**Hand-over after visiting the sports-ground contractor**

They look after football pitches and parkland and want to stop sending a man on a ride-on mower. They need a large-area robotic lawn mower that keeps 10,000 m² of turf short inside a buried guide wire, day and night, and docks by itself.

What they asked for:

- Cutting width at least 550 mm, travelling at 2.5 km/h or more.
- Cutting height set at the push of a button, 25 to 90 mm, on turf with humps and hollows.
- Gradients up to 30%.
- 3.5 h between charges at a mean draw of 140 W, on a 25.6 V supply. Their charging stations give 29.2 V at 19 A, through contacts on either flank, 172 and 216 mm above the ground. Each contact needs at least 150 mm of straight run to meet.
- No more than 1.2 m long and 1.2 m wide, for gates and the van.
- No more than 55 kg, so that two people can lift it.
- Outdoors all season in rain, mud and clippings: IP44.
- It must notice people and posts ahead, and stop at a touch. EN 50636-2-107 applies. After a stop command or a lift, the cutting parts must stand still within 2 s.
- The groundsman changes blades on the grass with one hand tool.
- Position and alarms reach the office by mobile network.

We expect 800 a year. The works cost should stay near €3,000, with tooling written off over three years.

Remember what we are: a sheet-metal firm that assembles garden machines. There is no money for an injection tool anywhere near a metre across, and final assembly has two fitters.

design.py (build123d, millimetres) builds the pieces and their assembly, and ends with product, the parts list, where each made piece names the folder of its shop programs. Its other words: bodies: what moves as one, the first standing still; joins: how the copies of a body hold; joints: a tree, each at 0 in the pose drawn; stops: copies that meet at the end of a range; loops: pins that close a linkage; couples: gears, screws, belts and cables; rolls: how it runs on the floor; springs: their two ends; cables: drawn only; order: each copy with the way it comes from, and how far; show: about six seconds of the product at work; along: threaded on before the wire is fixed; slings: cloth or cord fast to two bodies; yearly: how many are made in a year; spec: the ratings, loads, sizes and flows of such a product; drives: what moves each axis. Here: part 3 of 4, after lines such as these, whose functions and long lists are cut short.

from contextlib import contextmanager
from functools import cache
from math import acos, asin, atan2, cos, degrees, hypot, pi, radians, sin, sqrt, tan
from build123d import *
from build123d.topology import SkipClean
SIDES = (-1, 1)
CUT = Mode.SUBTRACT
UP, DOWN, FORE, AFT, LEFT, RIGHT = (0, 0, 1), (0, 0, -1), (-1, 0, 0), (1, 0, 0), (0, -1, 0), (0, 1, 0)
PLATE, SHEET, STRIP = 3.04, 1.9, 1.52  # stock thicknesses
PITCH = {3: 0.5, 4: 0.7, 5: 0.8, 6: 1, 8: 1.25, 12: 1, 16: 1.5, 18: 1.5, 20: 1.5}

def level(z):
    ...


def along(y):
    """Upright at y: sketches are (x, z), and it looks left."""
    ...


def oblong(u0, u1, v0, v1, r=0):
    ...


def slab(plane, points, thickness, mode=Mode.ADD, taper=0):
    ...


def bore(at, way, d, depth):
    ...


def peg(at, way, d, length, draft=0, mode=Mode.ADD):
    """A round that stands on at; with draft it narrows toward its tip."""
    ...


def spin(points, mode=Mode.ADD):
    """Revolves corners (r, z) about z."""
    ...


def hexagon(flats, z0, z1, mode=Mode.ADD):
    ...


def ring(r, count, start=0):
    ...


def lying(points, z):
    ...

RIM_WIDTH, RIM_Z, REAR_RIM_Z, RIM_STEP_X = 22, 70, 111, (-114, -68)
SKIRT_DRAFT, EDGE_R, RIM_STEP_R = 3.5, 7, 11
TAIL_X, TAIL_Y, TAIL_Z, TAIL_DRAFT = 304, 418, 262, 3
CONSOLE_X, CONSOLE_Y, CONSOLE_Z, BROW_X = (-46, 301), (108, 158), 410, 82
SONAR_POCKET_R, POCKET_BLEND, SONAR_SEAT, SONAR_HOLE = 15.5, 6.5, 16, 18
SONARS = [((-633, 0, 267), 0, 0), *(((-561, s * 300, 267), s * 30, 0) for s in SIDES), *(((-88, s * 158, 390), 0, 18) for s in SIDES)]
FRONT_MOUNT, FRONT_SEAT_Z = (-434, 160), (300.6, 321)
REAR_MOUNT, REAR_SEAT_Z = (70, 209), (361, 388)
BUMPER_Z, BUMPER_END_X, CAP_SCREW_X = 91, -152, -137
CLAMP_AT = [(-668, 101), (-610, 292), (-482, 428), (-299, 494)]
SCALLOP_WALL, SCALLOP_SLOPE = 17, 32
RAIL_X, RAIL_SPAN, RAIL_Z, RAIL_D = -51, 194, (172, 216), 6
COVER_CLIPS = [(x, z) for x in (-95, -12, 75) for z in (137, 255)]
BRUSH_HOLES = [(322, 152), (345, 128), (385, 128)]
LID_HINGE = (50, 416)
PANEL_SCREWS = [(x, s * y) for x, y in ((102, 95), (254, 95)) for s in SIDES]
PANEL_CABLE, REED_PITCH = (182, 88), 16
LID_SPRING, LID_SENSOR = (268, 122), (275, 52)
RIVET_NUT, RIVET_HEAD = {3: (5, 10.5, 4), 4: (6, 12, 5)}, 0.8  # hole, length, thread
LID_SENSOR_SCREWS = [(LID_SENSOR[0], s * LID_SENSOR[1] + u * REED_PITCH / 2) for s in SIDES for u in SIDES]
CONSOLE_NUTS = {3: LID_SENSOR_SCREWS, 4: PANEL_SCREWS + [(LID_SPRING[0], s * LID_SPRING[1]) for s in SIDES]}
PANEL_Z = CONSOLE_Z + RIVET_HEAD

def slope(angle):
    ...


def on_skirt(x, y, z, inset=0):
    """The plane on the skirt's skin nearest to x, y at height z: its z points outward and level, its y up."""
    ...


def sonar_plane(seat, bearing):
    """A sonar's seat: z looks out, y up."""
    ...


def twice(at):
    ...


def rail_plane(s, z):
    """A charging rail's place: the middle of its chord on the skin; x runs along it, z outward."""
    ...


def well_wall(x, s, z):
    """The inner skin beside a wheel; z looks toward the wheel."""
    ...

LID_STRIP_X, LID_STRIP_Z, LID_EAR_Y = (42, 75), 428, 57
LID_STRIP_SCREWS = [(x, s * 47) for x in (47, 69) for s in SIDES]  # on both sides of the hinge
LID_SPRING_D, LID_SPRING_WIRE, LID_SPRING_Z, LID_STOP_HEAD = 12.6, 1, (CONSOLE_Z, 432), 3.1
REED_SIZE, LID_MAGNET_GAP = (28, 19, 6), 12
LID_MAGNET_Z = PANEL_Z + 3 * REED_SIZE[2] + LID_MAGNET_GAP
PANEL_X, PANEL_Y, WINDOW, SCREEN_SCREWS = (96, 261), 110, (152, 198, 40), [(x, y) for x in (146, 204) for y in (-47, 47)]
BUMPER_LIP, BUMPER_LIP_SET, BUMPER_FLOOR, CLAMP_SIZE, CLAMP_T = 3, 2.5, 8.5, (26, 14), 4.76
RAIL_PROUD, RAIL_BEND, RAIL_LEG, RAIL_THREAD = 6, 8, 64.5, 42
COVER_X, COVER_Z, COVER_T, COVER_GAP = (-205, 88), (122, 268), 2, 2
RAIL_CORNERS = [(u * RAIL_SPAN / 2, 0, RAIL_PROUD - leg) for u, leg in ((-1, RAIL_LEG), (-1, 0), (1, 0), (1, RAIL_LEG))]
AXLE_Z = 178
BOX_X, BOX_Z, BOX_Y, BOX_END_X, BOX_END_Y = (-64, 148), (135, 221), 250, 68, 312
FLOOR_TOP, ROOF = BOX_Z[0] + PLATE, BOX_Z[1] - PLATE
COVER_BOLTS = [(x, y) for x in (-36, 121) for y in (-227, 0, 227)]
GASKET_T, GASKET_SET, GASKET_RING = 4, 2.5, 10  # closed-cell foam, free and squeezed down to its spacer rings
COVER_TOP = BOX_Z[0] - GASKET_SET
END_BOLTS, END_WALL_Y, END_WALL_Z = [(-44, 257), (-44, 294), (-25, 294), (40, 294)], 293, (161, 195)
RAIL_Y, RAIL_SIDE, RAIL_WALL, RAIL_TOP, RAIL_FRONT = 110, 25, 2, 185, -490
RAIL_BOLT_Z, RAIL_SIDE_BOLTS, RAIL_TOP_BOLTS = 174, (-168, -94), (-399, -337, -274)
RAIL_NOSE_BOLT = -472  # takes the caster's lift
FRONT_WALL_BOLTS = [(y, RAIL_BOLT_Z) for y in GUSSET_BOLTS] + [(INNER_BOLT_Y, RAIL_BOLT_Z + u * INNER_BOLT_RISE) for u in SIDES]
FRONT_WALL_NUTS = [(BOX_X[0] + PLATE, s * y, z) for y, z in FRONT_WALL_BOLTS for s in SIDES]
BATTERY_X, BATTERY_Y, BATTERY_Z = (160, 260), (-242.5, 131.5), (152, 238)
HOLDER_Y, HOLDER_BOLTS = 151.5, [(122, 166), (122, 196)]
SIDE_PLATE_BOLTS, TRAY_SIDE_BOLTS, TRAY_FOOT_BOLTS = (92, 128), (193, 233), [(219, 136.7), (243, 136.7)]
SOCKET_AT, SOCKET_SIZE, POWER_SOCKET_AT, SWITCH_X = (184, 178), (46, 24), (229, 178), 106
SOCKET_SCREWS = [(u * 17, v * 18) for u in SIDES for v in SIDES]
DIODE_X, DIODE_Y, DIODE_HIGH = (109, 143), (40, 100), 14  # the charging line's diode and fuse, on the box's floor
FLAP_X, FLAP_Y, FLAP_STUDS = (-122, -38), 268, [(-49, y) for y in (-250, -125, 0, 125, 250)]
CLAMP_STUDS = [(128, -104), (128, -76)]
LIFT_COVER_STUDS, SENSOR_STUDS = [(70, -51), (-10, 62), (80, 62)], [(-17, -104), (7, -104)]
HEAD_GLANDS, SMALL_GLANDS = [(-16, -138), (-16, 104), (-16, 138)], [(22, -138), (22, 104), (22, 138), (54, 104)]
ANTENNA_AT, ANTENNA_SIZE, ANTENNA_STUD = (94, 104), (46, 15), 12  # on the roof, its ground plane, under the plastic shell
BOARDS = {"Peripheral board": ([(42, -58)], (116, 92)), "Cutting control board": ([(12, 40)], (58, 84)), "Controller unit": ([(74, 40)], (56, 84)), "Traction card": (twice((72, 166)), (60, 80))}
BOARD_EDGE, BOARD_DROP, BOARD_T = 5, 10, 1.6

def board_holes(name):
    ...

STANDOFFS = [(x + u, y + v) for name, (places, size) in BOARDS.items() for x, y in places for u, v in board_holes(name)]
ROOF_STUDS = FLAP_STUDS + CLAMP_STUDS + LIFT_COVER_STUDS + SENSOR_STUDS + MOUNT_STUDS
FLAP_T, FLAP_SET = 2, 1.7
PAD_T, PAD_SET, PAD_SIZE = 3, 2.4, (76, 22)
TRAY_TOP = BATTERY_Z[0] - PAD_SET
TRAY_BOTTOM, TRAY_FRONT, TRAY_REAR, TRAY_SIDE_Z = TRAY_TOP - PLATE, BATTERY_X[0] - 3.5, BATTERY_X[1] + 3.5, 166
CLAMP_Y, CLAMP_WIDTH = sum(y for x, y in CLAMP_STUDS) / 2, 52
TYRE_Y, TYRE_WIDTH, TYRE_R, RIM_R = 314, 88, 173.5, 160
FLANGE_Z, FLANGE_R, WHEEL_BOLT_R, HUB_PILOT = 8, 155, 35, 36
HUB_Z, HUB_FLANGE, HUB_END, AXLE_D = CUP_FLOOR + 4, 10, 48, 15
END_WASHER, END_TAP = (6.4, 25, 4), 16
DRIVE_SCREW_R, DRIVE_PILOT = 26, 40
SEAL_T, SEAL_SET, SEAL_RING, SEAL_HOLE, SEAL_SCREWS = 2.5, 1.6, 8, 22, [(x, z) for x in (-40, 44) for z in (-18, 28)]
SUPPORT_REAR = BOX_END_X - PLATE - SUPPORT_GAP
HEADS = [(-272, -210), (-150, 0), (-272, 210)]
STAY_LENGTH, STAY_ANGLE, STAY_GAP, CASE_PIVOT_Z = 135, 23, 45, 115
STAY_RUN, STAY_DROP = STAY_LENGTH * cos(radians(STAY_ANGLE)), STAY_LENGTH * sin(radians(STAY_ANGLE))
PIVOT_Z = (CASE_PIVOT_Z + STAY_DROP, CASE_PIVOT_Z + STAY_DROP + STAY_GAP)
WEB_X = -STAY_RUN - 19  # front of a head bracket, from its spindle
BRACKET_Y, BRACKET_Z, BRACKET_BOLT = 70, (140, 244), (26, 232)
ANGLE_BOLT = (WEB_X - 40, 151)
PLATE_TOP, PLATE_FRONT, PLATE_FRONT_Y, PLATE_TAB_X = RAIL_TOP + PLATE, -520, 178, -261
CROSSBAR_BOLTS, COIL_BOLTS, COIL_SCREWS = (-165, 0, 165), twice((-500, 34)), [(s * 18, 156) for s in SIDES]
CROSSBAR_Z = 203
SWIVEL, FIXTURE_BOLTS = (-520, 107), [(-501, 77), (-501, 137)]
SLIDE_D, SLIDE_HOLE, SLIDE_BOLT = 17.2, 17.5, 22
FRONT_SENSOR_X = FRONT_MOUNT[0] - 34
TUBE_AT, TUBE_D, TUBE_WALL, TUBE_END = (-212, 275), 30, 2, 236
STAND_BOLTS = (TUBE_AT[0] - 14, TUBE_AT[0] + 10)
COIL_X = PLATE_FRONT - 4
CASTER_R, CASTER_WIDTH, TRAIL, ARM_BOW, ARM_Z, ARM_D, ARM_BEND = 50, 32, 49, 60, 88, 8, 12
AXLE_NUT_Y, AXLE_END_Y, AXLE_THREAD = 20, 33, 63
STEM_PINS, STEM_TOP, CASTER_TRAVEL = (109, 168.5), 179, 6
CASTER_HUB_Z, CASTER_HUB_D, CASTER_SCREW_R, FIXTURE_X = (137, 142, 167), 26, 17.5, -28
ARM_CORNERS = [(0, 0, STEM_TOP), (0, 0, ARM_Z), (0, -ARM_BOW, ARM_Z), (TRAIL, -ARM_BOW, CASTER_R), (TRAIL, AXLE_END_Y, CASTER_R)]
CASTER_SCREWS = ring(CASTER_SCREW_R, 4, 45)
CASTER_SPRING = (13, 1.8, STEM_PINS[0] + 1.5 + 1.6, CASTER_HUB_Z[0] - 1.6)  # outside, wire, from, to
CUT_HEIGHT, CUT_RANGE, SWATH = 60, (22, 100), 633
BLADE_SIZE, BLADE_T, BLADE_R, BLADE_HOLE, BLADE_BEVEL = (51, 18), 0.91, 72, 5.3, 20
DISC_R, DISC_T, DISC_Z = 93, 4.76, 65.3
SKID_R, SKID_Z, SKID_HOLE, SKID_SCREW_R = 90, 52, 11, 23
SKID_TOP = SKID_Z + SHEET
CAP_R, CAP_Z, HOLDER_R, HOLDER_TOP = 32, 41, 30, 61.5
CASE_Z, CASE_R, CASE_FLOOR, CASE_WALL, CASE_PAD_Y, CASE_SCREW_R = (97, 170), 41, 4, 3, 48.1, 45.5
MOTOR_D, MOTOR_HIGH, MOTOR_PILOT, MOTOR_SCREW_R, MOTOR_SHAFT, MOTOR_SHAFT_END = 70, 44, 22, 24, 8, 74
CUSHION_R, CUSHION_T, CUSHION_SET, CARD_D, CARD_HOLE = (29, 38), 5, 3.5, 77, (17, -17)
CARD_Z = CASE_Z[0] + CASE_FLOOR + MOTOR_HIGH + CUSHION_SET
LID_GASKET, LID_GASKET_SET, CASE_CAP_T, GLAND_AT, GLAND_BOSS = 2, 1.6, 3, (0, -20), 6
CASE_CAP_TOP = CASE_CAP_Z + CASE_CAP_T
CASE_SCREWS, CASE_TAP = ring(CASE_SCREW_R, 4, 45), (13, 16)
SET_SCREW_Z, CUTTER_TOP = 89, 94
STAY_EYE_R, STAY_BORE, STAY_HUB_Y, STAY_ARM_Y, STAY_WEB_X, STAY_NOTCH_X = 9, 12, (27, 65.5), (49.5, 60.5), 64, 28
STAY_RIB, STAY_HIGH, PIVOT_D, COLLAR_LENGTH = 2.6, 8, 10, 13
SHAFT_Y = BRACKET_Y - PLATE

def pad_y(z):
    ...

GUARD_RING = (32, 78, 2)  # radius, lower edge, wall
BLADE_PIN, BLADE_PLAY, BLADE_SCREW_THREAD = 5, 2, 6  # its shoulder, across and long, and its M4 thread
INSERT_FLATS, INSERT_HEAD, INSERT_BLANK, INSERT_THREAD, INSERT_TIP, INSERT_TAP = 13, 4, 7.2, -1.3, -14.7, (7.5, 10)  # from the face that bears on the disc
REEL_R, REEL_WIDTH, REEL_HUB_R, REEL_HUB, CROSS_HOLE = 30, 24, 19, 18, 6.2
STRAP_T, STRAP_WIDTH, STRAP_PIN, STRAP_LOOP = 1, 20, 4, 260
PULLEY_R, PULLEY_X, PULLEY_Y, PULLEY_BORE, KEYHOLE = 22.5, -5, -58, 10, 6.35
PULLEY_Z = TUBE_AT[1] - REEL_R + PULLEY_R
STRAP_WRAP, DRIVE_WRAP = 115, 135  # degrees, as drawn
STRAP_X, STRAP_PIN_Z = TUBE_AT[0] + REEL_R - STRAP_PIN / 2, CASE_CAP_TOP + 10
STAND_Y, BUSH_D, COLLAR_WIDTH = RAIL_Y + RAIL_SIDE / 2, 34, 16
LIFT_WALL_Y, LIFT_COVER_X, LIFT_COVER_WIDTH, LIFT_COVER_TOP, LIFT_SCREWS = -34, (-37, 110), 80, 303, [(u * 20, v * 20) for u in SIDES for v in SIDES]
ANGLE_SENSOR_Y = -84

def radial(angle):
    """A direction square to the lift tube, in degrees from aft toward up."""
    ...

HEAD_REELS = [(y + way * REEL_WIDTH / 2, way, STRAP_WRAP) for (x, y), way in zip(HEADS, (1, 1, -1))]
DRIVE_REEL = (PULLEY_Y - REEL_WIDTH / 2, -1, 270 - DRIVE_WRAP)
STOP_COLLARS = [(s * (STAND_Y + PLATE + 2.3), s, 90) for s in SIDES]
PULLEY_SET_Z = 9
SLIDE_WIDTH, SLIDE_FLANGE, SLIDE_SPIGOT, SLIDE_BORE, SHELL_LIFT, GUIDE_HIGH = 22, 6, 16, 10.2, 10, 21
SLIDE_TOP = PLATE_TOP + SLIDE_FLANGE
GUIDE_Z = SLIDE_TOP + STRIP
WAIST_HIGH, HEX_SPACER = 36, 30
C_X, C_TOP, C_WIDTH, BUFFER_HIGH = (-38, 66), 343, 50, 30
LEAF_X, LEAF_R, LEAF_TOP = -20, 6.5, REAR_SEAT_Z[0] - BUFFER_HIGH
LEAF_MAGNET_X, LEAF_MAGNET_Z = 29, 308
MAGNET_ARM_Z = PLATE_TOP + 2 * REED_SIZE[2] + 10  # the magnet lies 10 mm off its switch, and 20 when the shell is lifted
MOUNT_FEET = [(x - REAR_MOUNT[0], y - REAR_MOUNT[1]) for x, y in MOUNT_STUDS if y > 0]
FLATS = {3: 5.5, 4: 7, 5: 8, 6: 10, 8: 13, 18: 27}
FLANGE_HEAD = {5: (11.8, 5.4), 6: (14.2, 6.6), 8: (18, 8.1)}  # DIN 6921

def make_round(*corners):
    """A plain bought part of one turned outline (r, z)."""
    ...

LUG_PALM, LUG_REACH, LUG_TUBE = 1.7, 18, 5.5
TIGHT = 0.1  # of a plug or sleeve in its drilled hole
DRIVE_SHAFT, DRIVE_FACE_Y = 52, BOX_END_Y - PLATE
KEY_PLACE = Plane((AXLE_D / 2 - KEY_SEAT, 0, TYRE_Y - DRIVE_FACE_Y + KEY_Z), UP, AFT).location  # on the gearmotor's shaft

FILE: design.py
def make_caster_bush():
    half = CASTER_WIDTH / 2 + 0.3
    side = [(ARM_D / 2 + 0.05, AXLE_NUT_Y), (8, AXLE_NUT_Y), (9, half + 2), (21, half + 1), (21, half), (6, half)]
    return make_round(*side, *((r, -z) for r, z in side[::-1]))


def make_cutter_motor():
    z = CASE_Z[0] + CASE_FLOOR
    with BuildPart() as motor:
        spin([(4.05, z - 3), (MOTOR_PILOT / 2, z - 3), (MOTOR_PILOT / 2, z), (MOTOR_D / 2, z), (MOTOR_D / 2, z + MOTOR_HIGH), (0, z + MOTOR_HIGH), (0, z + MOTOR_HIGH - 2), (4.05, z + MOTOR_HIGH - 2),
              (4.05, z + 36), (20.5, z + 36), (20.5, z + 10), (4.05, z + 10)])
        for at in ring(MOTOR_SCREW_R, 4, 45):
            bore((*at, z), UP, 4, 8)
    return motor.part


def make_cutter_rotor():
    z, r = CASE_Z[0] + CASE_FLOOR, MOTOR_SHAFT / 2
    with BuildPart() as rotor:
        spin([(0, MOTOR_SHAFT_END), (r - 0.5, MOTOR_SHAFT_END), (r - 0.01, MOTOR_SHAFT_END + 0.5), (r - 0.01, z + 10.2), (20, z + 10.2), (20, z + 35.8), (r, z + 35.8), (r, z + MOTOR_HIGH - 3), (0, z + MOTOR_HIGH - 3)])
        slab(level(MOTOR_SHAFT_END), oblong(r - 0.5, r + 1, -r, r), 20, CUT)
    return rotor.part


LIFT_SHAFT = LIFT_WALL_Y + SHEET - PULLEY_Y + REEL_WIDTH / 2 - 3


def make_lift_motor():
    """Its shaft leaves the face z = 0; the motor lies along +x."""
    with BuildPart() as motor:
        slab(level(-40), oblong(-27, 39, -28, 28, 5), 40)
        peg((39, -8, -20), AFT, 38, 68)
        peg((0, 0, 0), UP, 22, 5)
        bore((0, 0, -20), UP, PULLEY_BORE + 0.1, 30)
        for at in LIFT_SCREWS:
            bore((*at, 0), DOWN, 5, 10)
    return motor.part


def make_lift_shaft():
    r = PULLEY_BORE / 2 - 0.01
    with BuildPart() as shaft:
        spin([(0, -20), (r, -20), (r, LIFT_SHAFT - 0.5), (r - 0.5, LIFT_SHAFT), (0, LIFT_SHAFT)])
        slab(level(10), oblong(-r, r, r - 1 + 0.01, r + 1), LIFT_SHAFT, CUT)
    return shaft.part


def make_battery():
    (x0, x1), (y0, y1), (z0, z1) = BATTERY_X, BATTERY_Y, BATTERY_Z
    with BuildPart() as battery:
        slab(along(y1), oblong(x0, x1, z0, z1, 9), y1 - y0)
        for k in (0.12, 0.5, 0.88):
            x, z = x0 + k * (x1 - x0), z0 + k * (z1 - z0)
            for u, v in ((x, z0), (x, z1), (x0, z), (x1, z)):
                slab(along(y1 - 10), oblong(u - 1.5, u + 1.5, v - 1.5, v + 1.5), y1 - y0 - 20, CUT)
        for y in (y0 + 10, y1 - 9):
            slab(along(y), oblong(x0 - 1, x1 + 1, z0 - 1, z1 + 1), 1, CUT)
            slab(along(y), oblong(x0 + 2, x1 - 2, z0 + 2, z1 - 2, 8), 1)
    return battery.part


def make_coil():
    """z looks forward from its seat; y is up."""
    with BuildPart() as coil:
        slab(level(0), oblong(-32, 32, -16, 25, 4), 30)
        peg((0, -16, 22), RIGHT, 40, 41)
        for y, z in COIL_SCREWS:
            bore((y, 0, 0), UP, 5, 10)
    return coil.part


SOCKET_TAP = 6.5


def make_harness_socket():
    (w, h), play = SOCKET_SIZE, 0.25
    with BuildPart() as socket:
        slab(level(-14), oblong(play - w / 2, w / 2 - play, play - h / 2, h / 2 - play, 3), 14)
        slab(level(0), oblong(-w / 2 - 3, w / 2 + 3, -h / 2 - 11, h / 2 + 11, 4), 8)
        slab(level(0), oblong(-w / 2 - 3, w / 2 + 3, -h / 2 - 3, h / 2 + 3, 4), 14)
        slab(level(2), oblong(-w / 2 + 1, w / 2 - 1, -h / 2 + 1, h / 2 - 1, 2), 12, CUT)
        for at in SOCKET_SCREWS:
            bore((*at, 0), UP, 3, SOCKET_TAP)
    return socket.part


def make_harness_plug():
    (w, h), wall = SOCKET_SIZE, 1 - TIGHT / 2  # its seal is squeezed in the socket
    with BuildPart() as plug:
        slab(level(2), oblong(-w / 2 + wall, w / 2 - wall, -h / 2 + wall, h / 2 - wall, 2), 12)
        slab(level(14), oblong(-w / 2 - 1, w / 2 + 1, -h / 2 - 1, h / 2 + 1, 4), 16)
    return plug.part


def make_charge_diode():
    with BuildPart() as diode:
        slab(level(FLOOR_TOP), oblong(*DIODE_X, *DIODE_Y, 3), DIODE_HIGH)
    return diode.part


def make_main_switch():
    """A toggle switch: its body is below the panel's inner face z = 0."""
    with BuildPart() as switch:
        slab(level(-20), oblong(-14, 14, -9, 9, 1), 20)
        spin([(0, 0), (6, 0), (6, 11), (2, 11), (2.6, 26), (0, 27)])
    return switch.part


def make_switch_cap():
    with BuildPart() as cap:
        hexagon(17, 0, 6)
        spin([(0, 6), (7.5, 6), (7, 10), (4, 16), (4, 24), (0, 26)])
        spin([(0, 0), (6, 0), (6, 8.2), (2.8, 8.2), (2.8, 24.2), (0, 24.2)], CUT)
    return cap.part


def make_duct(length):
    """A slotted wiring duct, 25 x 25, along y."""
    with BuildPart() as duct:
        slab(along(length / 2), oblong(-12.5, 12.5, 0, 25), length)
        slab(along(length / 2), oblong(-11, 11, 1.5, 23.5), length, CUT)
        add([Solid.make_box(30, 8, 17, Plane((-15, y - 4, 5))) for y in range(-length // 2 + 15, length // 2, 20)], mode=CUT)
    return duct.part


def make_cushion(d, high, waist, stud):
    """A rubber mount with a tapped M8 hole on top and an M8 stud below."""
    r = d / 2
    return make_round((0, -stud), (4, -stud), (4, 0), (r, 0), (r, 4), (waist / 2, 0.4 * high), (waist / 2, 0.6 * high), (r, high - 4), (r, high), (4, high), (4, high - 13), (0, high - 13))


# ---------------------------------------------------------------- where each copy sits, in the order in which it is fitted
PLACES, BODIES, JOINS, ORDER = {}, {"chassis": []}, [], []
STEPS = [ORDER]


def at(point, z=UP, x=None):
    return Plane(point, z_dir=z, x_dir=x).location


HOME = Location()


def heading(place):
    return Plane(place).z_dir


def place(name, where, body="chassis", join=None):
    """Notes one copy and gives its name."""
    PLACES.setdefault(name, []).append(where)
    copy = f"{name}-{len(PLACES[name])}"
    BODIES.setdefault(body, []).append(copy)
    if join:
        JOINS.append([copy, *join])
    return copy


def step(copies, way=None, travel=40, **more):
    STEPS[-1].append({"put": copies, **({"from": [round(v, 5) for v in Vector(way)], "travel": travel} if way is not None else {}), **more})


def put(name, where=HOME, way=None, travel=40, body="chassis", join=None, **more):
    copy = place(name, where, body, join)
    step([copy], way, travel, **more)
    return copy


def fit(name, points, way, body="chassis", join=None, frame=HOME, travel=30, back=False, then=()):
    """Screws, nuts and the like at the points of a frame: their z looks along way, and they come from there (or from behind); then: the rest of their way out."""
    places = [frame * at(p, way) for p in points]
    copies = [place(name, where, body, join) for where in places]
    source = heading(places[0]) * (-1 if back else 1)
    if then:
        step(copies, path=[[round(v, 4) for v in source * travel], *then])
    else:
        step(copies, source, travel)
    return copies


@contextmanager
def group(name, way, travel):
    """What is built aside, and then fitted as one."""
    STEPS.append([])
    yield
    steps = STEPS.pop()
    STEPS[-1].append({"group": name, "steps": steps})
    step(["@" + name], way, travel)


def side(s):
    return "left" if s < 0 else "right"


def build_box():
    x0, x1 = BOX_X
    box = put("Box top")
    fit("Clinch nut M6", FRONT_WALL_NUTS, AFT, join=(box, "press"))
    fit("Clinch nut M6", [(x1 - PLATE, y, z) for y, z in HOLDER_BOLTS], FORE, join=(box, "press"))
    fit("Clinch stud M6", lying(ROOF_STUDS, ROOF), UP, join=(box, "press"), back=True, travel=20)
    fit("Standoff", lying(STANDOFFS, BOX_Z[1]), DOWN, join=(box, "press"), back=True)
    with group("left corner", DOWN, 100):  # TIG seams all round
        corners = [put("Box corner left", join=(box, "weld"))]
        fit("Clinch nut M6", [(x, PLATE - BOX_Y, AXLE_Z) for x in SIDE_PLATE_BOLTS], RIGHT, join=(corners[0], "press"))
    corners.append(put("Box corner right", HOME, DOWN, 100, join=(box, "weld")))
    with group("floor", DOWN, 40):
        floor = put("Box floor", join=(box, "weld"))
        fit("Clinch nut M6", lying(COVER_BOLTS, FLOOR_TOP), UP, join=(floor, "press"))
    JOINS.extend([corner, floor, "weld"] for corner in corners)
    for size, points in (("M20", HEAD_GLANDS), ("M16", SMALL_GLANDS)):
        fit(f"Gland {size}", lying(points, BOX_Z[1]), UP)
        fit(f"Gland nut {size}", lying(points, ROOF), DOWN, travel=14)
    fit("Antenna", [(*ANTENNA_AT, BOX_Z[1])], UP)
    fit("Antenna nut", [(*ANTENNA_AT, ROOF)], DOWN, travel=14)
    fit("Gland M20", [(x1, *POWER_SOCKET_AT)], AFT)
    fit("Gland nut M20", [(x1 - PLATE, *POWER_SOCKET_AT)], FORE, travel=14, then=[[-50, -40, 0], [0, 0, -80]])
    socket = at((x1, *SOCKET_AT), AFT, RIGHT)
    put("Harness socket", socket, AFT)
    fit("Screw M3x8", lying(SOCKET_SCREWS, -PLATE), DOWN, frame=socket, travel=60, then=[[0, 0, -90]])
    put("Charge diode", join=(floor, "glue"), path=[[0, 0, 6], [-60, 0, 0], [0, 0, -80]])
    put("Main switch", at((SWITCH_X, BOX_Y - PLATE, AXLE_Z), RIGHT, AFT), path=[[0, -32, 0], [-30, -35, 0], [0, 0, -80]])
    fit("Switch cap", [(SWITCH_X, BOX_Y, AXLE_Z)], RIGHT)
    put("Long duct", at((125, -10, ROOF), DOWN, AFT), join=(box, "glue"), path=[[0, 0, -30], [-60, 0, 0], [0, 0, -80]])
    put("Short duct", at((-39, 0, ROOF), DOWN, AFT), join=(box, "glue"), path=[[0, 0, -30], [60, 0, 0], [0, 0, -80]])
    for name, (places, size) in BOARDS.items():
        for x, y in places:
            seat = at((x, y, BOX_Z[1] - BOARD_DROP), DOWN, AFT)
            put(name, seat, DOWN, 100)
            fit("Screw M3x5", lying(board_holes(name), BOARD_T), UP, frame=seat)


def axle(s, y, x=AFT):
    """On the rear axle: z outward."""
    return at((0, s * y, AXLE_Z), (0, s, 0), x)


def build_drive(s):
    out, wheel = (0, s, 0), f"{side(s)} wheel"
    with group(f"{side(s)} drive", out, 170):
        support = put(f"Motor support {side(s)}")
        fit("Clinch nut M6", [(BOX_X[0] + 2 * PLATE, s * END_WALL_Y, z) for z in END_WALL_Z], AFT, join=(support, "press"))
        fit("Clinch nut M6", [(SUPPORT_REAR - PLATE, s * END_WALL_Y, z) for z in END_WALL_Z], FORE, join=(support, "press"))
        fit("Clinch nut M6", [(x, s * y, FLOOR_TOP + PLATE) for x, y in END_BOLTS], UP, join=(support, "press"), travel=8)
        step([place("Gearmotor", axle(s, DRIVE_FACE_Y)), place("Gearmotor shaft", axle(s, DRIVE_FACE_Y, UP), wheel)], (0, -s, 0), 90)
        fit("Screw M5x14", lying(ring(DRIVE_SCREW_R, 4, 45), 0), UP, frame=axle(s, BOX_END_Y))
    fit("Bolt M6x12", [(x, s * y, BOX_Z[0]) for x, y in END_BOLTS], DOWN)
    fit("Bolt M6x12", [(BOX_X[0], s * END_WALL_Y, z) for z in END_WALL_Z], FORE)
    step([place("Support shim", at((SUPPORT_REAR, s * END_WALL_Y, z), AFT, out)) for z in END_WALL_Z], out, 45)
    fit("Bolt M6x12", [(BOX_END_X, s * END_WALL_Y, z) for z in END_WALL_Z], AFT)
    upright = lambda y: at((0, s * y, AXLE_Z), LEFT, AFT)
    put("End gasket", upright(BOX_END_Y + SEAL_SET / 2 + s * SEAL_T / 2), out, 80)
    fit("Seal ring", [(x, s * BOX_END_Y, AXLE_Z + z) for x, z in SEAL_SCREWS], out)
    put("Seal plate", upright(BOX_END_Y + SEAL_SET + SHEET / 2 + s * SHEET / 2), out, 80)
    fit("Screw M4x8", [(x, s * (BOX_END_Y + SEAL_SET + SHEET), AXLE_Z + z) for x, z in SEAL_SCREWS], out)


def build_wheel(s):
    out, body = (0, s, 0), f"{side(s)} wheel"
    frame = axle(s, TYRE_Y, DOWN)
    put("Axle spacer", axle(s, TYRE_Y + FLANGE_Z - AXLE_SPACER), out, 70, body)
    put("Wheel key", axle(s, DRIVE_FACE_Y, UP) * KEY_PLACE, UP, 20, body)
    with group(body, out, 120):
        wheel = put("Wheel", frame, body=body)
        put("Tyre", frame, (0, -s, 0), 100, body, (wheel, "press"))
        with group(f"{side(s)} flange", (0, -s, 0), 30):
            disc = put("Wheel flange", frame, body=body)
            fit("Clinch nut M5", lying(ring(WHEEL_BOLT_R, 6), FLANGE_Z), DOWN, body, (disc, "press"), frame)
        put("Wheel hub", axle(s, TYRE_Y, UP), out, 100, body)
        fit("Screw M5x20", lying(ring(WHEEL_BOLT_R, 6), HUB_Z + HUB_FLANGE), UP, body, frame=frame, travel=80)
    fit("Shaft end washer", [(0, 0, HUB_END)], UP, body, frame=frame, travel=50)
    fit("Bolt M6x16", [(0, 0, HUB_END + END_WASHER[2])], UP, body, frame=frame, travel=60)


AXLE_SPACER = TYRE_Y + FLANGE_Z - BOX_END_Y  # from the shaft's shoulder to the hub

def build_frame():
    for s in SIDES:
        inner, outer, out = s * (RAIL_Y - RAIL_SIDE / 2), s * STAND_Y, (0, s, 0)
        with group(f"{side(s)} rail", FORE, 60):
            rail = put("Rail", Pos(0, s * RAIL_Y, 0))
            fit("Rivet nut M6", [(x, s * RAIL_Y, RAIL_TOP) for x in (RAIL_NOSE_BOLT, *RAIL_TOP_BOLTS)], UP, join=(rail, "crimp"))
            fit("Rail plug", [(x, s * RAIL_Y, RAIL_TOP - RAIL_SIDE) for x in RAIL_TOP_BOLTS], DOWN, join=(rail, "snap"))
            fit("Rail sleeve", [(x, inner, RAIL_BOLT_Z) for x in RAIL_SIDE_BOLTS + STAND_BOLTS], out, join=(rail, "press"))
            put(f"Gusset {side(s)}", HOME, out)
            put("Inner bracket", at((BOX_X[0], inner, RAIL_BOLT_Z), (0, 0, s), AFT), (0, -s, 0))
            fit("Bolt M6x40", [(x, outer + s * PLATE, RAIL_BOLT_Z) for x in RAIL_SIDE_BOLTS], out, travel=45)
            fit("Nut M6", [(x, inner - s * PLATE, RAIL_BOLT_Z) for x in RAIL_SIDE_BOLTS], (0, -s, 0), travel=14)
        fit("Bolt M6x12", [(BOX_X[0] - PLATE, s * y, z) for y, z in FRONT_WALL_BOLTS], FORE, travel=16)
    with group("front plate", UP, 60):
        plate = put("Front plate")
        fit("Clinch nut M6", [(PLATE_FRONT + PLATE, y, CROSSBAR_Z) for y in CROSSBAR_BOLTS], AFT, join=(plate, "press"))
        fit("Clinch nut M6", [(x + ANGLE_BOLT[0], y, PLATE_TOP) for x, y in HEADS], UP, join=(plate, "press"))
        fit("Clinch nut M5", lying(COIL_BOLTS, PLATE_TOP), UP, join=(plate, "press"))
    fit("Bolt M6x16", [(x, s * RAIL_Y, PLATE_TOP) for x in (RAIL_NOSE_BOLT, *RAIL_TOP_BOLTS) for s in SIDES], UP)
    put("Front crossbar", HOME, FORE)
    fit("Bolt M6x12", [(PLATE_FRONT - PLATE, y, CROSSBAR_Z) for y in CROSSBAR_BOLTS], FORE)
    with group("coil", DOWN, 60):
        put("Coil support")
        put("Wire coil", at((COIL_X, 0, COIL_SCREWS[0][1]), FORE, LEFT), FORE)
        fit("Bolt M5x10", [(COIL_X + PLATE, y, z) for y, z in COIL_SCREWS], AFT)
    fit("Bolt M5x10", lying(COIL_BOLTS, RAIL_TOP - PLATE), DOWN)


def build_caster(s):
    swivel, arm, wheel = (f"{side(s)} {part}" for part in ("swivel", "caster arm", "caster wheel"))
    fixed = Pos(SWIVEL[0], s * SWIVEL[1], 0)
    turned = fixed * Rot(0, 0, 180)
    hub_z, on_axle = CASTER_HUB_Z[0], lambda y, way=RIGHT: turned * at((TRAIL, y, CASTER_R), way)
    front, rear = ([(x, y) for x, y in CASTER_SCREWS if x * u > 0] for u in SIDES)
    with group(f"{side(s)} caster", DOWN, 120):
        put("Caster fixture", fixed)
        with group(f"{side(s)} caster hub", DOWN, 40):
            hub = put("Caster hub", fixed)
            step([place("Caster bearing outer", fixed * Pos(0, 0, hub_z), join=(hub, "press")), place("Caster bearing inner", fixed * Pos(0, 0, hub_z), swivel)], DOWN, 20)
            put("Caster bush", fixed * Pos(0, 0, CASTER_HUB_Z[2] - 1), UP, 20, join=(hub, "press"))
        for x, y in CASTER_SCREWS:
            put("Caster strut", fixed * Pos(x, y, CASTER_HUB_Z[1] + PLATE), (0, y / abs(y), 0), 40)
        fit("Screw M4x55", lying(front, hub_z), DOWN, frame=fixed, travel=57)
        fit("Lock nut M4", lying(front, RAIL_TOP), UP, frame=fixed)
        with group(f"{side(s)} caster arm", DOWN, 60):
            rod = put("Caster arm", turned, body=arm)
            put("Spring pin 3x12", turned * at((0, -6, STEM_PINS[0]), RIGHT), LEFT, 20, arm, (rod, "press"))
            put("Washer M8", turned * Pos(0, 0, CASTER_SPRING[2] - 1.6), UP, 80, arm)
            put("Caster spring", turned * Pos(0, 0, CASTER_SPRING[2]), UP, 80, swivel)
            put("Washer M8", turned * Pos(0, 0, CASTER_SPRING[3]), UP, 60, swivel)
            put("Plain nut M8", on_axle(-AXLE_NUT_Y, LEFT), LEFT, 70, arm)
            step([place("Caster wheel bush", on_axle(0), arm), place("Caster wheel centre", on_axle(0), wheel), place("Caster wheel tread", on_axle(0), wheel)], LEFT, 60)
            put("Lock nut M8", on_axle(AXLE_NUT_Y), LEFT, 20, arm)
        put("Spring pin 3x12", turned * at((0, -6, STEM_PINS[1]), RIGHT), LEFT, 60, arm, (rod, "press"))
    fit("Screw M4x60", lying(rear, hub_z), DOWN, frame=fixed, travel=62)
    fit("Lock nut M4", lying(rear, PLATE_TOP), UP, frame=fixed)
    bolts = [(x, s * y) for x, y in FIXTURE_BOLTS]
    fit("Bolt M6x16", lying(bolts, PLATE_TOP), UP)
    fit("Nut M6", lying(bolts, RAIL_TOP - PLATE), DOWN, travel=14)


HEAD_NAMES = ("left head", "middle head", "right head")


def build_head(k):
    head, frame = HEAD_NAMES[k], Pos(*HEADS[k], 0)
    with group(head, DOWN, 200):
        put("Motor case", frame, body=head)
        step([place("Cutter motor", frame, head), place("Cutter rotor", frame, f"{head} spindle")], UP, 110)
        put("Head guard", frame, DOWN, 40, head)
        for name, under in (("Washer M4", 0), ("Screw M4x12", 0.8)):
            fit(name, lying(ring(MOTOR_SCREW_R, 4, 45), CASE_Z[0] - GUARD_RING[2] - under), DOWN, head, frame=frame)
        put("Card cushion", frame * Pos(0, 0, CARD_Z - CUSHION_T + 0.6), UP, 40, head)
        put("Drive card", frame * Pos(0, 0, CARD_Z), UP, 40, head)
        put("Card cushion", frame * Pos(0, 0, CARD_Z + BOARD_T - 0.6), UP, 40, head)
        put("Case gasket", frame * Pos(0, 0, CASE_Z[1] - (LID_GASKET - LID_GASKET_SET) / 2), UP, 20, head)
        put("Case cap", frame, UP, 30, head)
        bracket = put("Short strap bracket" if k == 1 else "Long strap bracket", frame, UP, 30, head)
        fit("Screw M4x16", [(x, y, CASE_CAP_TOP + SHEET * ((x < 0) == (k == 1))) for x, y in CASE_SCREWS], UP, head, frame=frame)
        put("Strap pin", at((STRAP_X, HEADS[k][1] - 14, STRAP_PIN_Z), RIGHT), LEFT, 30, head, (bracket, "press"))
        fit("Gland M20", [(*GLAND_AT, CASE_CAP_TOP + GLAND_BOSS)], UP, head, frame=frame)
        for name, z in zip(("lower", "upper"), PIVOT_Z):
            body, pivot = f"{head} {name} stay", frame * Pos(-STAY_RUN, 0, z)
            lie = pivot * Rot(0, STAY_ANGLE, 0)
            with group(body, radial(180 - STAY_ANGLE), 70):
                stay = put("Stay", lie, body=body)
                for s in SIDES:
                    fit("Stay bush", [(0, s * STAY_HUB_Y[1], 0)], (0, s, 0), body, (stay, "press"), lie)
                    fit("Stay bush", [(STAY_LENGTH, s * STAY_ARM_Y[0], 0)], (0, -s, 0), body, (stay, "press"), lie)
            for s in SIDES:
                seat = pad_y(z - STAY_DROP)
                fit("Stay collar", [(0, s * seat, z - STAY_DROP)], (0, s, 0), head, frame=frame)
                fit("Bolt M6x25", [(0, s * (seat + COLLAR_LENGTH), z - STAY_DROP)], (0, s, 0), head, frame=frame)
                if name == "upper":
                    put(f"Torsion spring {side(s)}", pivot, FORE, 60, body)
            put("Stay shaft", pivot * at((0, -SHAFT_Y, 0), RIGHT), LEFT, 140)
        with group(f"{head} bracket", FORE, 50):
            holder = put("Head bracket", frame)
            fit("Clinch nut M6", [(WEB_X + PLATE, s * BRACKET_BOLT[0], BRACKET_BOLT[1]) for s in SIDES] + [(WEB_X + PLATE, 0, ANGLE_BOLT[1])], AFT, join=(holder, "press"), frame=frame)
            put("Head angle", frame, FORE)
            fit("Bolt M6x12", [(WEB_X - PLATE, 0, ANGLE_BOLT[1])], FORE, frame=frame)
        for s in SIDES:
            fit("Bolt M6x16", [(-STAY_RUN, s * BRACKET_Y, z) for z in PIVOT_Z], (0, s, 0), frame=frame)
    fit("Bolt M6x12", [(WEB_X - PLATE, s * BRACKET_BOLT[0], BRACKET_BOLT[1]) for s in SIDES], FORE, frame=frame)
    fit("Bolt M6x12", [(ANGLE_BOLT[0], 0, RAIL_TOP - PLATE)], DOWN, frame=frame)


BLADE_TURN, SKID_TURN = (180, 60, 150), (-72, 54, 55)


def blade_pivots(k):
    return [(HEADS[k][0] + x, HEADS[k][1] + y) for x, y in ring(BLADE_R, 3, BLADE_TURN[k])]


def build_cutter(k):
    head, frame = HEAD_NAMES[k], Pos(*HEADS[k], 0)
    spindle, skid, skid_frame = f"{head} spindle", f"{head} skid", frame * Rot(0, 0, SKID_TURN[k])
    with group(spindle, DOWN, 60):
        shaft = put("Cutter shaft", frame, body=spindle)
        with group(f"{head} bearing", DOWN, 20):
            holder = put("Bearing holder", skid_frame, body=skid)
            step([place("Skid bearing outer", frame * Pos(0, 0, SKID_TOP), skid, (holder, "press")), place("Skid bearing inner", frame * Pos(0, 0, SKID_TOP), spindle, (shaft, "press"))], DOWN, 20)
        put("Large washer M5", frame * at((0, 0, SKID_TOP), DOWN), DOWN, 20, spindle)
        fit("Button screw M5x10", [(0, 0, SKID_TOP - 1.2)], DOWN, spindle, frame=frame)
        put("Skid disc", skid_frame, DOWN, 20, skid)
        put("Bottom cap", skid_frame, DOWN, 20, skid)
        fit("Tapping screw 2.9x16", lying(ring(SKID_SCREW_R, 3), HOLDER_TOP), UP, skid, frame=skid_frame)
        with group(f"{head} disc", UP, 50):
            put("Blade disc", frame * Rot(0, 0, BLADE_TURN[k]), body=spindle)
            fit("Blade insert", lying(blade_pivots(k), DISC_Z), DOWN, spindle)
            fit("Lock nut M8", lying(blade_pivots(k), DISC_Z + DISC_T), UP, spindle)
            for n, pivot in enumerate(blade_pivots(k)):
                with group(f"{head} blade {n + 1}", DOWN, 30):
                    put("Blade screw", at((*pivot, DISC_Z - INSERT_HEAD - BLADE_PLAY), DOWN), body=spindle)
                    put("Blade", Location((*pivot, CUT_HEIGHT - BLADE_T / 2 - 0.2), (0, 0, BLADE_TURN[k] + 120 * n - 90)), UP, 30, f"{head} blade {n + 1}")
        put("Washer M18", frame * Pos(0, 0, DISC_Z + DISC_T), UP, 30, spindle)
        put("Cutter nut", frame * Pos(0, 0, DISC_Z + DISC_T + 3), UP, 30, spindle)
    fit("Set screw M6x8", [(MOTOR_SHAFT / 2 - 0.5 + 8, 0, SET_SCREW_Z)], AFT, spindle, frame=frame, travel=100, then=[[0, 0, -100]])


def on_tube(y, way, angle):
    """On the lift tube at y: z along way, x at the angle."""
    return at((TUBE_AT[0], y, TUBE_AT[1]), (0, way, 0), radial(angle))


def strap_screw(frame, face, body):
    """The M4 screw that a strap's loop hangs on, through a drum that reaches from face toward -z. It serves as a pin: its nut is only run up, and locked."""
    for z, way in ((face, UP), (face - REEL_WIDTH, DOWN)):
        fit("Washer M4", [(0, 0, z)], way, body, frame=frame, travel=4)
    fit("Screw M4x30", [(0, 0, face - REEL_WIDTH - 0.8)], DOWN, body, frame=frame, travel=35)
    fit("Nut M4", [(0, 0, face + 0.8)], UP, body, frame=frame, travel=8)


def build_lift():
    x, z = TUBE_AT
    body = "lift tube"

    def cross_screw(y, angle):
        fit("Screw M6x50", [(REEL_HUB_R, 0, 0)], AFT, body, frame=on_tube(y, 1, angle), travel=55)
        fit("Lock nut M6", [(-REEL_HUB_R, 0, 0)], FORE, body, frame=on_tube(y, 1, angle), travel=16)

    def reel(y, way, angle, name):
        frame = on_tube(y, way, angle)
        with group(name, (0, 1 if y > 100 else -1, 0), 300):
            put("Reel", frame, body=body)
            strap_screw(frame * Pos(REEL_R - STRAP_PIN / 2, 0, 0), 0, body)
        cross_screw(y + way * REEL_HUB / 2, angle - 90)

    with group(body, UP, 150):
        tube = put("Lift tube", Pos(x, 0, z), body=body)
        reel(*HEAD_REELS[1], "middle reel")
        reel(*DRIVE_REEL, "drive reel")
        for s, (y, way, angle), head in zip(SIDES, STOP_COLLARS, (HEAD_REELS[0], HEAD_REELS[2])):
            with group(f"{side(s)} stand", (0, s, 0), 140):
                stand = put("Tube stand", Pos(0, s * (STAND_Y + PLATE / 2), 0))
                fit("Tube bush", [(x, s * (STAND_Y + PLATE), z)], (0, s, 0), join=(stand, "press"))
            put("Stop collar", on_tube(y, way, angle), (0, s, 0), 130, body)
            cross_screw(y + way * COLLAR_WIDTH / 2, angle)
            reel(*head, f"{side(s)} reel")
            fit("Tube plug", [(x, s * TUBE_END, z)], (0, s, 0), body, (tube, "press"))
    for s in SIDES:
        fit("Bolt M6x35", [(u, s * (RAIL_Y - RAIL_SIDE / 2), RAIL_BOLT_Z) for u in STAND_BOLTS], (0, -s, 0), travel=40)
        fit("Nut M6", [(u, s * (STAND_Y + PLATE), RAIL_BOLT_Z) for u in STAND_BOLTS], (0, s, 0), travel=12)


def build_lift_drive():
    body, pin = "lift pulley", radial(270 + DRIVE_WRAP)
    face = (PULLEY_X, LIFT_WALL_Y + SHEET, PULLEY_Z)
    frame = at((PULLEY_X, PULLEY_Y + REEL_WIDTH / 2, PULLEY_Z), LEFT, pin)
    with group("lift motor", UP, 40):
        put("Lift cover")
        step([place("Lift motor", at(face, LEFT, AFT)), place("Lift motor shaft", at(face, LEFT, pin), body)], path=[[0, 35.6, 0], [0, 0, -90]])
        fit("Button screw M5x10", [(PULLEY_X + u, LIFT_WALL_Y, PULLEY_Z + v) for u, v in LIFT_SCREWS], LEFT)
        with group("pulley", LEFT, 40):
            pulley = put("Pulley", frame, body=body)
            strap_screw(frame * Pos(PULLEY_R - STRAP_PIN / 2, 0, 0), REEL_WIDTH, body)
            put("Pulley magnet", frame * Pos(0, 0, REEL_WIDTH - 3), LEFT, 10, body, (pulley, "glue"))
        fit("Set screw M6x16", [(0, PULLEY_BORE / 2 - 1 + 16, PULLEY_SET_Z)], RIGHT, body, frame=frame)
    fit("Nut M6", lying(LIFT_COVER_STUDS, BOX_Z[1] + SHEET), UP, travel=16)
    with group("angle sensor", UP, 90):
        put("Sensor bracket")
        put("Angle sensor", at((PULLEY_X, ANGLE_SENSOR_Y, PULLEY_Z), RIGHT, UP), RIGHT, 10)
        fit("Screw M3x8", [(PULLEY_X + u * REED_PITCH / 2, ANGLE_SENSOR_Y - PLATE, PULLEY_Z) for u in SIDES], LEFT)
    fit("Nut M6", lying(SENSOR_STUDS, BOX_Z[1] + PLATE), UP, travel=16)
    put("Drive strap", Pos(TUBE_AT[0], PULLEY_Y, TUBE_AT[1]), in_place="wound")
    for x, y in HEADS:
        put("Head strap", Pos(TUBE_AT[0], y, TUBE_AT[1]), in_place="wound")


def reed(frame, name="Reed switch"):
    """A reed switch on a tapped face."""
    put(name, frame, heading(frame), 10)
    fit("Screw M3x10", [(0, u * REED_PITCH / 2, REED_SIZE[2]) for u in SIDES], UP, frame=frame, travel=12)


def magnet(frame):
    """A magnet, screwed on from behind its strip."""
    put("Magnet", frame, heading(frame), 8)
    fit("Screw M3x6", [(0, u * REED_PITCH / 2, -STRIP) for u in SIDES], DOWN, frame=frame, travel=8)


def build_front_mount(s):
    frame = Pos(FRONT_MOUNT[0], s * FRONT_MOUNT[1], 0)
    bolts, z = [(0, u * SLIDE_BOLT) for u in SIDES], GUIDE_Z + PLATE
    reed(Pos(FRONT_SENSOR_X, s * FRONT_MOUNT[1], PLATE_TOP))
    slide = put("Mount slide", frame, UP, 30)
    fit("Guide sleeve", lying(bolts, SLIDE_TOP), UP, frame=frame)
    with group(f"{side(s)} magnet arm", UP, 40):
        put("Magnet arm", frame)
        magnet(frame * at((FRONT_SENSOR_X - FRONT_MOUNT[0] - 1, 0, MAGNET_ARM_Z), DOWN, AFT))
    put("Guide plate", frame, UP, 40)
    fit("Bolt M6x40", lying(bolts, SLIDE_TOP + GUIDE_HIGH), UP, frame=frame, travel=45)
    fit("Nut M6", lying(bolts, RAIL_TOP), DOWN, frame=frame, travel=14)
    fit("Mount pin", [(0, 0, PLATE_TOP - SLIDE_SPIGOT - SHELL_LIFT)], DOWN, frame=frame, travel=50)
    put("Waisted cushion", frame * at((0, 0, z + WAIST_HIGH), DOWN), UP, 20)
    put("Hexagon spacer", frame * Pos(0, 0, z + WAIST_HIGH), UP, 20)
    put("Waisted cushion", frame * Pos(0, 0, z + WAIST_HIGH + HEX_SPACER), UP, 20)
    put("Mount cap", frame * at((0, 0, RAIL_TOP - 1), DOWN), DOWN, 40, join=(slide, "press"))


def build_rear_mount(s):
    frame = Pos(REAR_MOUNT[0], s * REAR_MOUNT[1], 0)
    with group(f"{side(s)} mount bracket", UP, 30):
        put("Mount bracket", frame)
        reed(frame * Pos(LEAF_MAGNET_X + 2, 0, C_TOP), "Short-range reed switch")
        reed(frame * at((C_X[0], 0, LEAF_MAGNET_Z), FORE, UP))
        with group(f"{side(s)} leaf", AFT, 110):
            put("Mount leaf", frame)
            magnet(frame * Pos(LEAF_MAGNET_X, 0, LEAF_TOP))
            magnet(frame * at((LEAF_X, 0, LEAF_MAGNET_Z), FORE, UP))
    fit("Nut M6", [(x, y, BOX_Z[1] + PLATE) for x, y in MOUNT_FEET if x < 0], UP, frame=frame, travel=14)
    fit("Nut M6", [(x, y, BOX_Z[1] + PLATE + STRIP) for x, y in MOUNT_FEET if x > 0], UP, frame=frame, travel=14)
    put("Rubber buffer", frame * Pos(0, 0, LEAF_TOP), UP, 40)
    fit("Lock nut M8", [(0, 0, LEAF_TOP - STRIP)], DOWN, frame=frame, travel=14)


def build_rear():
    top, middle = BOX_Z[1], sum(BATTERY_X) / 2
    put("Mudflap", Pos(0, 0, top - (FLAP_T - FLAP_SET) / 2), UP, 20)
    put("Flap strip", Pos(0, 0, top + FLAP_SET), UP, 20)
    fit("Nut M6", lying(FLAP_STUDS, top + FLAP_SET + PLATE), UP, travel=16)
    with group("battery holder", AFT, 40):
        holder = put("Battery holder")
        fit("Clinch nut M6", lying(TRAY_FOOT_BOLTS, TRAY_BOTTOM - PLATE), DOWN, join=(holder, "press"))
    fit("Bolt M6x12", [(BOX_X[1] + PLATE, y, z) for y, z in HOLDER_BOLTS], AFT)
    put("Battery side plate", HOME, LEFT, 20)
    fit("Bolt M6x12", [(x, -BOX_Y - PLATE, AXLE_Z) for x in SIDE_PLATE_BOLTS], LEFT)
    with group("battery tray", AFT, 120):
        tray = put("Battery tray")
        fit("Clinch nut M6", [(x, PLATE - BOX_Y, TRAY_SIDE_Z) for x in TRAY_SIDE_BOLTS], RIGHT, join=(tray, "press"))
        for y in (-220, 116):
            put("Pad", Pos(middle - 3, y, TRAY_TOP), UP, 10, join=(tray, "glue"))
    fit("Bolt M6x10", [(x, -BOX_Y - PLATE, TRAY_SIDE_Z) for x in TRAY_SIDE_BOLTS], LEFT)
    fit("Screw M6x12", lying(TRAY_FOOT_BOLTS, TRAY_TOP), UP)  # their heads are the battery's side stop
    put("Battery", HOME, UP, 100)
    with group("battery clamp", UP, 30):
        clamp = put("Battery clamp")
        put("Pad", Pos(middle - 10, CLAMP_Y, BATTERY_Z[1] + PAD_SET - PAD_T), DOWN, 10, join=(clamp, "glue"))
    fit("Nut M6", lying(CLAMP_STUDS, top + PLATE), UP, travel=16)
    put("Harness plug", at((BOX_X[1], *SOCKET_AT), AFT, RIGHT), AFT, 20, join=("Harness socket-1", "press"))  # its latch is left out


def close_box():
    under = COVER_TOP - PLATE
    put("Cover gasket", Pos(0, 0, COVER_TOP - (GASKET_T - GASKET_SET) / 2), DOWN, 20)
    fit("Cover ring", lying(COVER_BOLTS, BOX_Z[0]), DOWN)
    put("Bottom cover", Pos(0, 0, under), DOWN, 20)
    put("Rear guard", Pos(0, 0, under), DOWN, 20)
    fit("Bolt M6x16", [(x, y, under) for x, y in COVER_BOLTS if x < 0], DOWN)
    fit("Bolt M6x20", [(x, y, under - PLATE) for x, y in COVER_BOLTS if x > 0], DOWN)


def leaning(plane):
    """A plane on the skirt, tipped back to the skin's draft."""
    return plane.location * Rot(-SKIRT_DRAFT, 0, 0)


def build_lid(shell):
    body = "stop lid"
    with group(body, UP, 60):
        lid = put("Stop lid", body=body)
        with group("hinge strip", DOWN, 30):
            strip = put("Hinge strip", body=body)
            for s in SIDES:
                fit("Clinch nut M5", [(LID_HINGE[0], s * (LID_EAR_Y - SHEET), LID_HINGE[1])], (0, -s, 0), body, (strip, "press"))
        fit("Tapping screw 2.9x9.5", lying(LID_STRIP_SCREWS, LID_STRIP_Z - SHEET), DOWN, body)
        for x, y in twice(LID_SENSOR):
            put("Lid magnet", at((x, y, LID_MAGNET_Z), DOWN, AFT), DOWN, 20, body)
        fit("Tapping screw 2.9x16", lying(LID_SENSOR_SCREWS, LID_MAGNET_Z - REED_SIZE[2]), DOWN, body)
        fit("Lid spring", lying(twice(LID_SPRING), LID_SPRING_Z[0]), UP, body, (lid, "press"), back=True)
    for s in SIDES:
        fit("Hinge screw", [(LID_HINGE[0], s * (LID_EAR_Y + HINGE_SHOULDER), LID_HINGE[1])], (0, s, 0), body, travel=75)


HINGE_SHOULDER, HINGE_BUSH = 65, 15

def build_shell():
    """The shell floats on its four mounts, 10 mm up and about as far each way; it is listed with the chassis"""
    with group("shell", UP, 320):
        shell = put("Shell")
        for seat, bearing, dip in SONARS:
            frame = sonar_plane(seat, bearing).location
            fit("Sonar", [(0, 0, 0)], UP, frame=frame)
            fit("Sonar nut", [(0, 0, -SONAR_SEAT)], DOWN, frame=frame, travel=5.2, then=[[0, 0, -130]])
        for mount, z, name in ((FRONT_MOUNT, FRONT_SEAT_Z, "Front sleeve"), (REAR_MOUNT, REAR_SEAT_Z, "Rear sleeve")):
            fit(name, lying(twice(mount), z[0]), UP, join=(shell, "press"))
        clamps = [on_skirt(*point, BUMPER_Z) for clamp in CLAMP_AT for point in twice(clamp)]
        caps = [on_skirt(CAP_SCREW_X, s * 495, BUMPER_Z) for s in SIDES]
        for plane in caps:
            fit("Cap sleeve", [(0, 0, -RIM_WIDTH - 0.3)], UP, join=(shell, "press"), frame=plane.location)
        with group("bumper", FORE, 120):
            put("Bumper")
            put("Contact strip", in_place="threaded")
            for plane in clamps:
                put("Bumper clamp", plane.location * Pos(0, 0, BUMPER_LIP_SET), along="Bumper-1")
        for plane in clamps:
            fit("Bumper sleeve", [(0, 0, -SCALLOP_WALL)], UP, join=(shell, "press"), frame=plane.location, back=True)
            fit("Bolt M5x25", [(0, 0, -SCALLOP_WALL)], DOWN, frame=plane.location)
        for s, plane in zip(SIDES, caps):
            put("Bumper cap", leaning(plane) * Location((0, 0, 0.1), (0, 0, 90 + s * 90)), plane.z_dir, 30)
            fit("Tapping screw 4.8x32", [(0, 0, -RIM_WIDTH - 0.3)], DOWN, frame=plane.location, travel=35)
            for z in RAIL_Z:
                plane = rail_plane(s, z)
                put("Charging rail", plane.location * Rot(0, 0, 90 + s * 90), plane.z_dir, 70)
                seats = [(u * RAIL_SPAN / 2, 0, -rail_wall(s, z, u)) for u in SIDES]
                fit("Sealing washer", seats, DOWN, frame=plane.location, travel=45)
                fit("Nut M6", [(x, y, depth - 2) for x, y, depth in seats], DOWN, frame=plane.location, travel=45)
                put("Ring terminal", rail_terminal(s, z).location, -plane.z_dir, 40)
                put("Lock nut M6", rail_terminal(s, z).offset(LUG_PALM).location, -plane.z_dir, 40)
            wall = well_wall(0, s, REAR_RIM_Z)
            cover = Plane(wall.origin + wall.z_dir * COVER_GAP, AFT, wall.z_dir * s).location * Pos(0, -REAR_RIM_Z, 0)
            clips = fit("Cover clip", [(x, z, -s * COVER_GAP) for x, z in COVER_CLIPS], (0, 0, s), join=(shell, "snap"), frame=cover)
            put("Inner cover", cover, wall.z_dir, 20)
            JOINS.extend([clip, f"Inner cover-{1 + (s > 0)}", "snap"] for clip in clips)
        for y, z in BRUSH_HOLES:
            fit("Brush hole plug", [(TAIL_X - (z - REAR_RIM_Z) * slope(TAIL_DRAFT) + 0.3, s * y, z) for s in SIDES], AFT, join=(shell, "snap"))
        for d, points in CONSOLE_NUTS.items():
            fit(f"Rivet nut M{d}", lying(points, CONSOLE_Z), UP, join=(shell, "crimp"))
        with group("panel", UP, 30):
            plate = put("Panel plate")
            fit("Standoff", lying(SCREEN_SCREWS, PANEL_Z + SHEET), DOWN, join=(plate, "press"), back=True)
            put("Screen", HOME, DOWN, 20)
            fit("Screw M3x5", lying(SCREEN_SCREWS, PANEL_Z + SHEET - BOARD_DROP - BOARD_T), DOWN)
            put("Keypad", Pos(0, 0, PANEL_Z + SHEET), UP, 10, join=(plate, "glue"))
        fit("Panel screw", lying(PANEL_SCREWS, PANEL_Z + SHEET), UP)
        fit("Lid stop screw", lying(twice(LID_SPRING), PANEL_Z), UP)
        for layer in range(2):
            fit("Reed switch", lying(twice(LID_SENSOR), PANEL_Z + layer * REED_SIZE[2]), UP)
        fit("Screw M3x25", lying(LID_SENSOR_SCREWS, PANEL_Z + 2 * REED_SIZE[2]), UP)
        for s in SIDES:
            for y, way in ((LID_EAR_Y + 0.2 + HINGE_BUSH, -s), (LID_EAR_Y - 0.2 + HINGE_SHOULDER - HINGE_BUSH, s)):
                fit("Hinge bush", [(LID_HINGE[0], s * y, LID_HINGE[1])], (0, way, 0), join=(shell, "press"), travel=20)
        build_lid(shell)
    fit("Bolt M8x30", lying(twice(FRONT_MOUNT), FRONT_SEAT_Z[1]), UP, travel=40)
    fit("Large washer M8", lying(twice(REAR_MOUNT), REAR_SEAT_Z[1]), UP)
    fit("Bolt M8x40", lying(twice(REAR_MOUNT), REAR_SEAT_Z[1] + 2), UP, travel=45)


def rail_terminal(s, z):
    """The face of the nut on a charging rail's front leg: z looks inward, x forward."""
    plane = rail_plane(s, z)
    return Plane(plane.from_local_coords((s * RAIL_SPAN / 2, 0, -RIM_WIDTH - 8)), plane.x_dir * s, -plane.z_dir)


def rail_wall(s, z, u):
    """How far behind its chord a charging rail's leg leaves the inner skin."""
    plane = rail_plane(s, z)
    leg = Axis(plane.from_local_coords((u * RAIL_SPAN / 2, 0, 0)), -plane.z_dir)
    if leg.position.X < RIM_STEP_X[0]:
        return RIM_WIDTH
    return (well_wall(0, s, z).intersect(leg) - leg.position).length


build_box()
for s in SIDES:
    build_drive(s)
build_frame()
for s in SIDES:
    build_caster(s)
    build_front_mount(s)
build_lift()
for k in range(len(HEADS)):
    build_head(k)
build_rear()
for s in SIDES:
    build_rear_mount(s)
build_lift_drive()
for s in SIDES:
    build_wheel(s)
close_box()
build_shell()
for k in range(len(HEADS)):
    build_cutter(k)


def copies(name, piece):
    return [where * piece for where in PLACES[name]]


# ---------------------------------------------------------------- the product
MOUNT_PIN = SLIDE_FLANGE + SLIDE_SPIGOT + SHELL_LIFT


def thread(d, start, end, male=False):
    return {"male": male, "d": d, "pitch": PITCH[d], "from": list(start), "to": list(end)}


def made(name, material, finish=None, **more):
    return {"folder": name.lower().replace(" ", "_"), "material": material, "finish": finish or ("aluminium" if "aluminium" in material else "stainless steel"), **more}


def unit(name, material, finish, grams, threads=()):
    return {"bought": name, "material": material, "finish": finish, "grams": grams, **({"threads": threads} if threads else {})}


def flange_bolt(d, length):
    grams = round(7.85e-3 * (0.66 * d * d * length + 0.7 * FLATS[d] ** 2 * FLANGE_HEAD[d][1] + 70), 1)
    return unit(f"hex flange bolt M{d} x {length}, class 8.8, zinc plated, DIN 6921, with locking and sealing patch", "steel, class 8.8", "zinc steel", grams, [thread(d, (0, 0, -max(2, length - 24)), (0, 0, -length), True)])


def rivet_nut(d, grams):
    hole, length, nut = RIVET_NUT[d]
    return unit(f"blind rivet nut M{d}, flat head, hole {hole}, wall 2.5 to 4.5, stainless", "stainless steel 304", "stainless steel", grams, [thread(d, (0, 0, nut - length), (0, 0, -length))])


def cushion_threads(high):
    return [thread(8, (0, 0, 0), (0, 0, -12), True), thread(8, (0, 0, high), (0, 0, high - 13))]


REED_THREADS = [thread(3, (0, u * REED_PITCH / 2, 0), (0, u * REED_PITCH / 2, REED_SIZE[2])) for u in SIDES]

PIECES = {name: made(name, *kind) for name, *kind in (
    ("Shell", "HDPE", "#7d818c plastic"),
    ("Stop lid", "ASA", "#d01818 plastic"),
    ("Hinge strip", "stainless steel 304"),
    ("Lid spring", "stainless steel 304"),
    ("Panel plate", "aluminium 5052-H32", "black paint"),
    ("Bumper clamp", "aluminium 5052-H32"),
    ("Bumper cap", "ASA", "white plastic"),
    ("Charging rail", "stainless steel 304"),
    ("Inner cover", "ABS", "black plastic"),
    ("Box top", "aluminium 5052-H32"),
    ("Box corner left", "aluminium 5052-H32"),
    ("Box corner right", "aluminium 5052-H32"),
    ("Box floor", "aluminium 5052-H32"),
    ("Cover gasket", "foam", "black foam"),
    ("Bottom cover", "aluminium 5052-H32"),
    ("Rear guard", "aluminium 5052-H32"),
    ("Mudflap", "rubber EPDM", "black rubber"),
    ("Flap strip", "aluminium 5052-H32"),
    ("Battery tray", "aluminium 5052-H32"),
    ("Battery side plate", "aluminium 5052-H32"),
    ("Battery holder", "aluminium 5052-H32"),
    ("Battery clamp", "aluminium 5052-H32"),
    ("Pad", "foam", "black foam"),
    ("Motor support left", "aluminium 5052-H32"),
    ("Motor support right", "aluminium 5052-H32"),
    ("End gasket", "foam", "black foam"),
    ("Seal plate", "aluminium 5052-H32"),
    ("Wheel", "PP", "black plastic"),
    ("Tyre", "rubber NR", "#2b2b2d rubber"),
    ("Wheel flange", "aluminium 5052-H32"),
    ("Wheel hub", "aluminium 6061-T6"),
    ("Rail", "aluminium 6063-T6"),
    ("Gusset left", "aluminium 5052-H32"),
    ("Gusset right", "aluminium 5052-H32"),
    ("Inner bracket", "aluminium 5052-H32"),
    ("Front plate", "mild steel S235", "zinc steel"),  # its weight keeps the casters down on a slope
    ("Front crossbar", "aluminium 5052-H32"),
    ("Coil support", "aluminium 5052-H32"),
    ("Caster arm", "stainless steel 304"),
    ("Caster hub", "aluminium 6061-T6"),
    ("Caster fixture", "aluminium 5052-H32"),
    ("Caster spring", "spring steel", "zinc steel"),
    ("Head bracket", "aluminium 5052-H32"),
    ("Head angle", "aluminium 5052-H32"),
    ("Stay", "PA6-GF30", "black plastic"),
    ("Stay shaft", "stainless steel 303"),
    ("Stay collar", "stainless steel 303"),
    ("Torsion spring left", "stainless spring steel 301"),
    ("Torsion spring right", "stainless spring steel 301"),
    ("Motor case", "aluminium A380"),
    ("Case gasket", "rubber EPDM", "black rubber"),
    ("Case cap", "aluminium A380"),
    ("Card cushion", "foam", "dark grey foam"),
    ("Head guard", "PA6-GF30", "black plastic"),
    ("Cutter shaft", "stainless steel 303"),
    ("Blade disc", "aluminium 5052-H32", "black anodised aluminium"),
    ("Blade", "stainless steel 420"),
    ("Blade insert", "stainless steel 304"),
    ("Skid disc", "aluminium 5052-H32"),
    ("Bearing holder", "PA6-GF30", "black plastic"),
    ("Bottom cap", "PA6", "#d8d5cf plastic"),
    ("Lift tube", "aluminium 6063-T6"),
    ("Tube stand", "aluminium 5052-H32"),
    ("Reel", "acetal (POM)", "black plastic"),
    ("Stop collar", "acetal (POM)", "black plastic"),
    ("Head strap", "fabric", "black fabric"),
    ("Drive strap", "fabric", "black fabric"),
    ("Long strap bracket", "aluminium 5052-H32"),
    ("Short strap bracket", "aluminium 5052-H32"),
    ("Pulley", "aluminium 6061-T6"),
    ("Lift cover", "aluminium 5052-H32"),
    ("Sensor bracket", "aluminium 5052-H32"),
    ("Mount slide", "acetal (POM)", "white plastic"),
    ("Magnet arm", "aluminium 5052-H32"),
    ("Guide plate", "aluminium 5052-H32"),
    ("Mount bracket", "aluminium 5052-H32"),
    ("Mount leaf", "stainless spring steel 301"),
    ("Peripheral board", "FR4", "green"),
    ("Cutting control board", "FR4", "green"),
    ("Traction card", "FR4", "green"),
    ("Drive card", "FR4", "green"),
)}
PIECES["Bumper clamp"]["threads"] = [thread(5, (0, 0, 0), (0, 0, CLAMP_T))]
PIECES["Charging rail"]["threads"] = [thread(6, end, (end[0], 0, end[2] + RAIL_THREAD), True) for end in RAIL_CORNERS[::3]]
PIECES["Caster arm"]["threads"] = [thread(8, ARM_CORNERS[-1], (TRAIL, AXLE_END_Y - AXLE_THREAD, CASTER_R), True)]
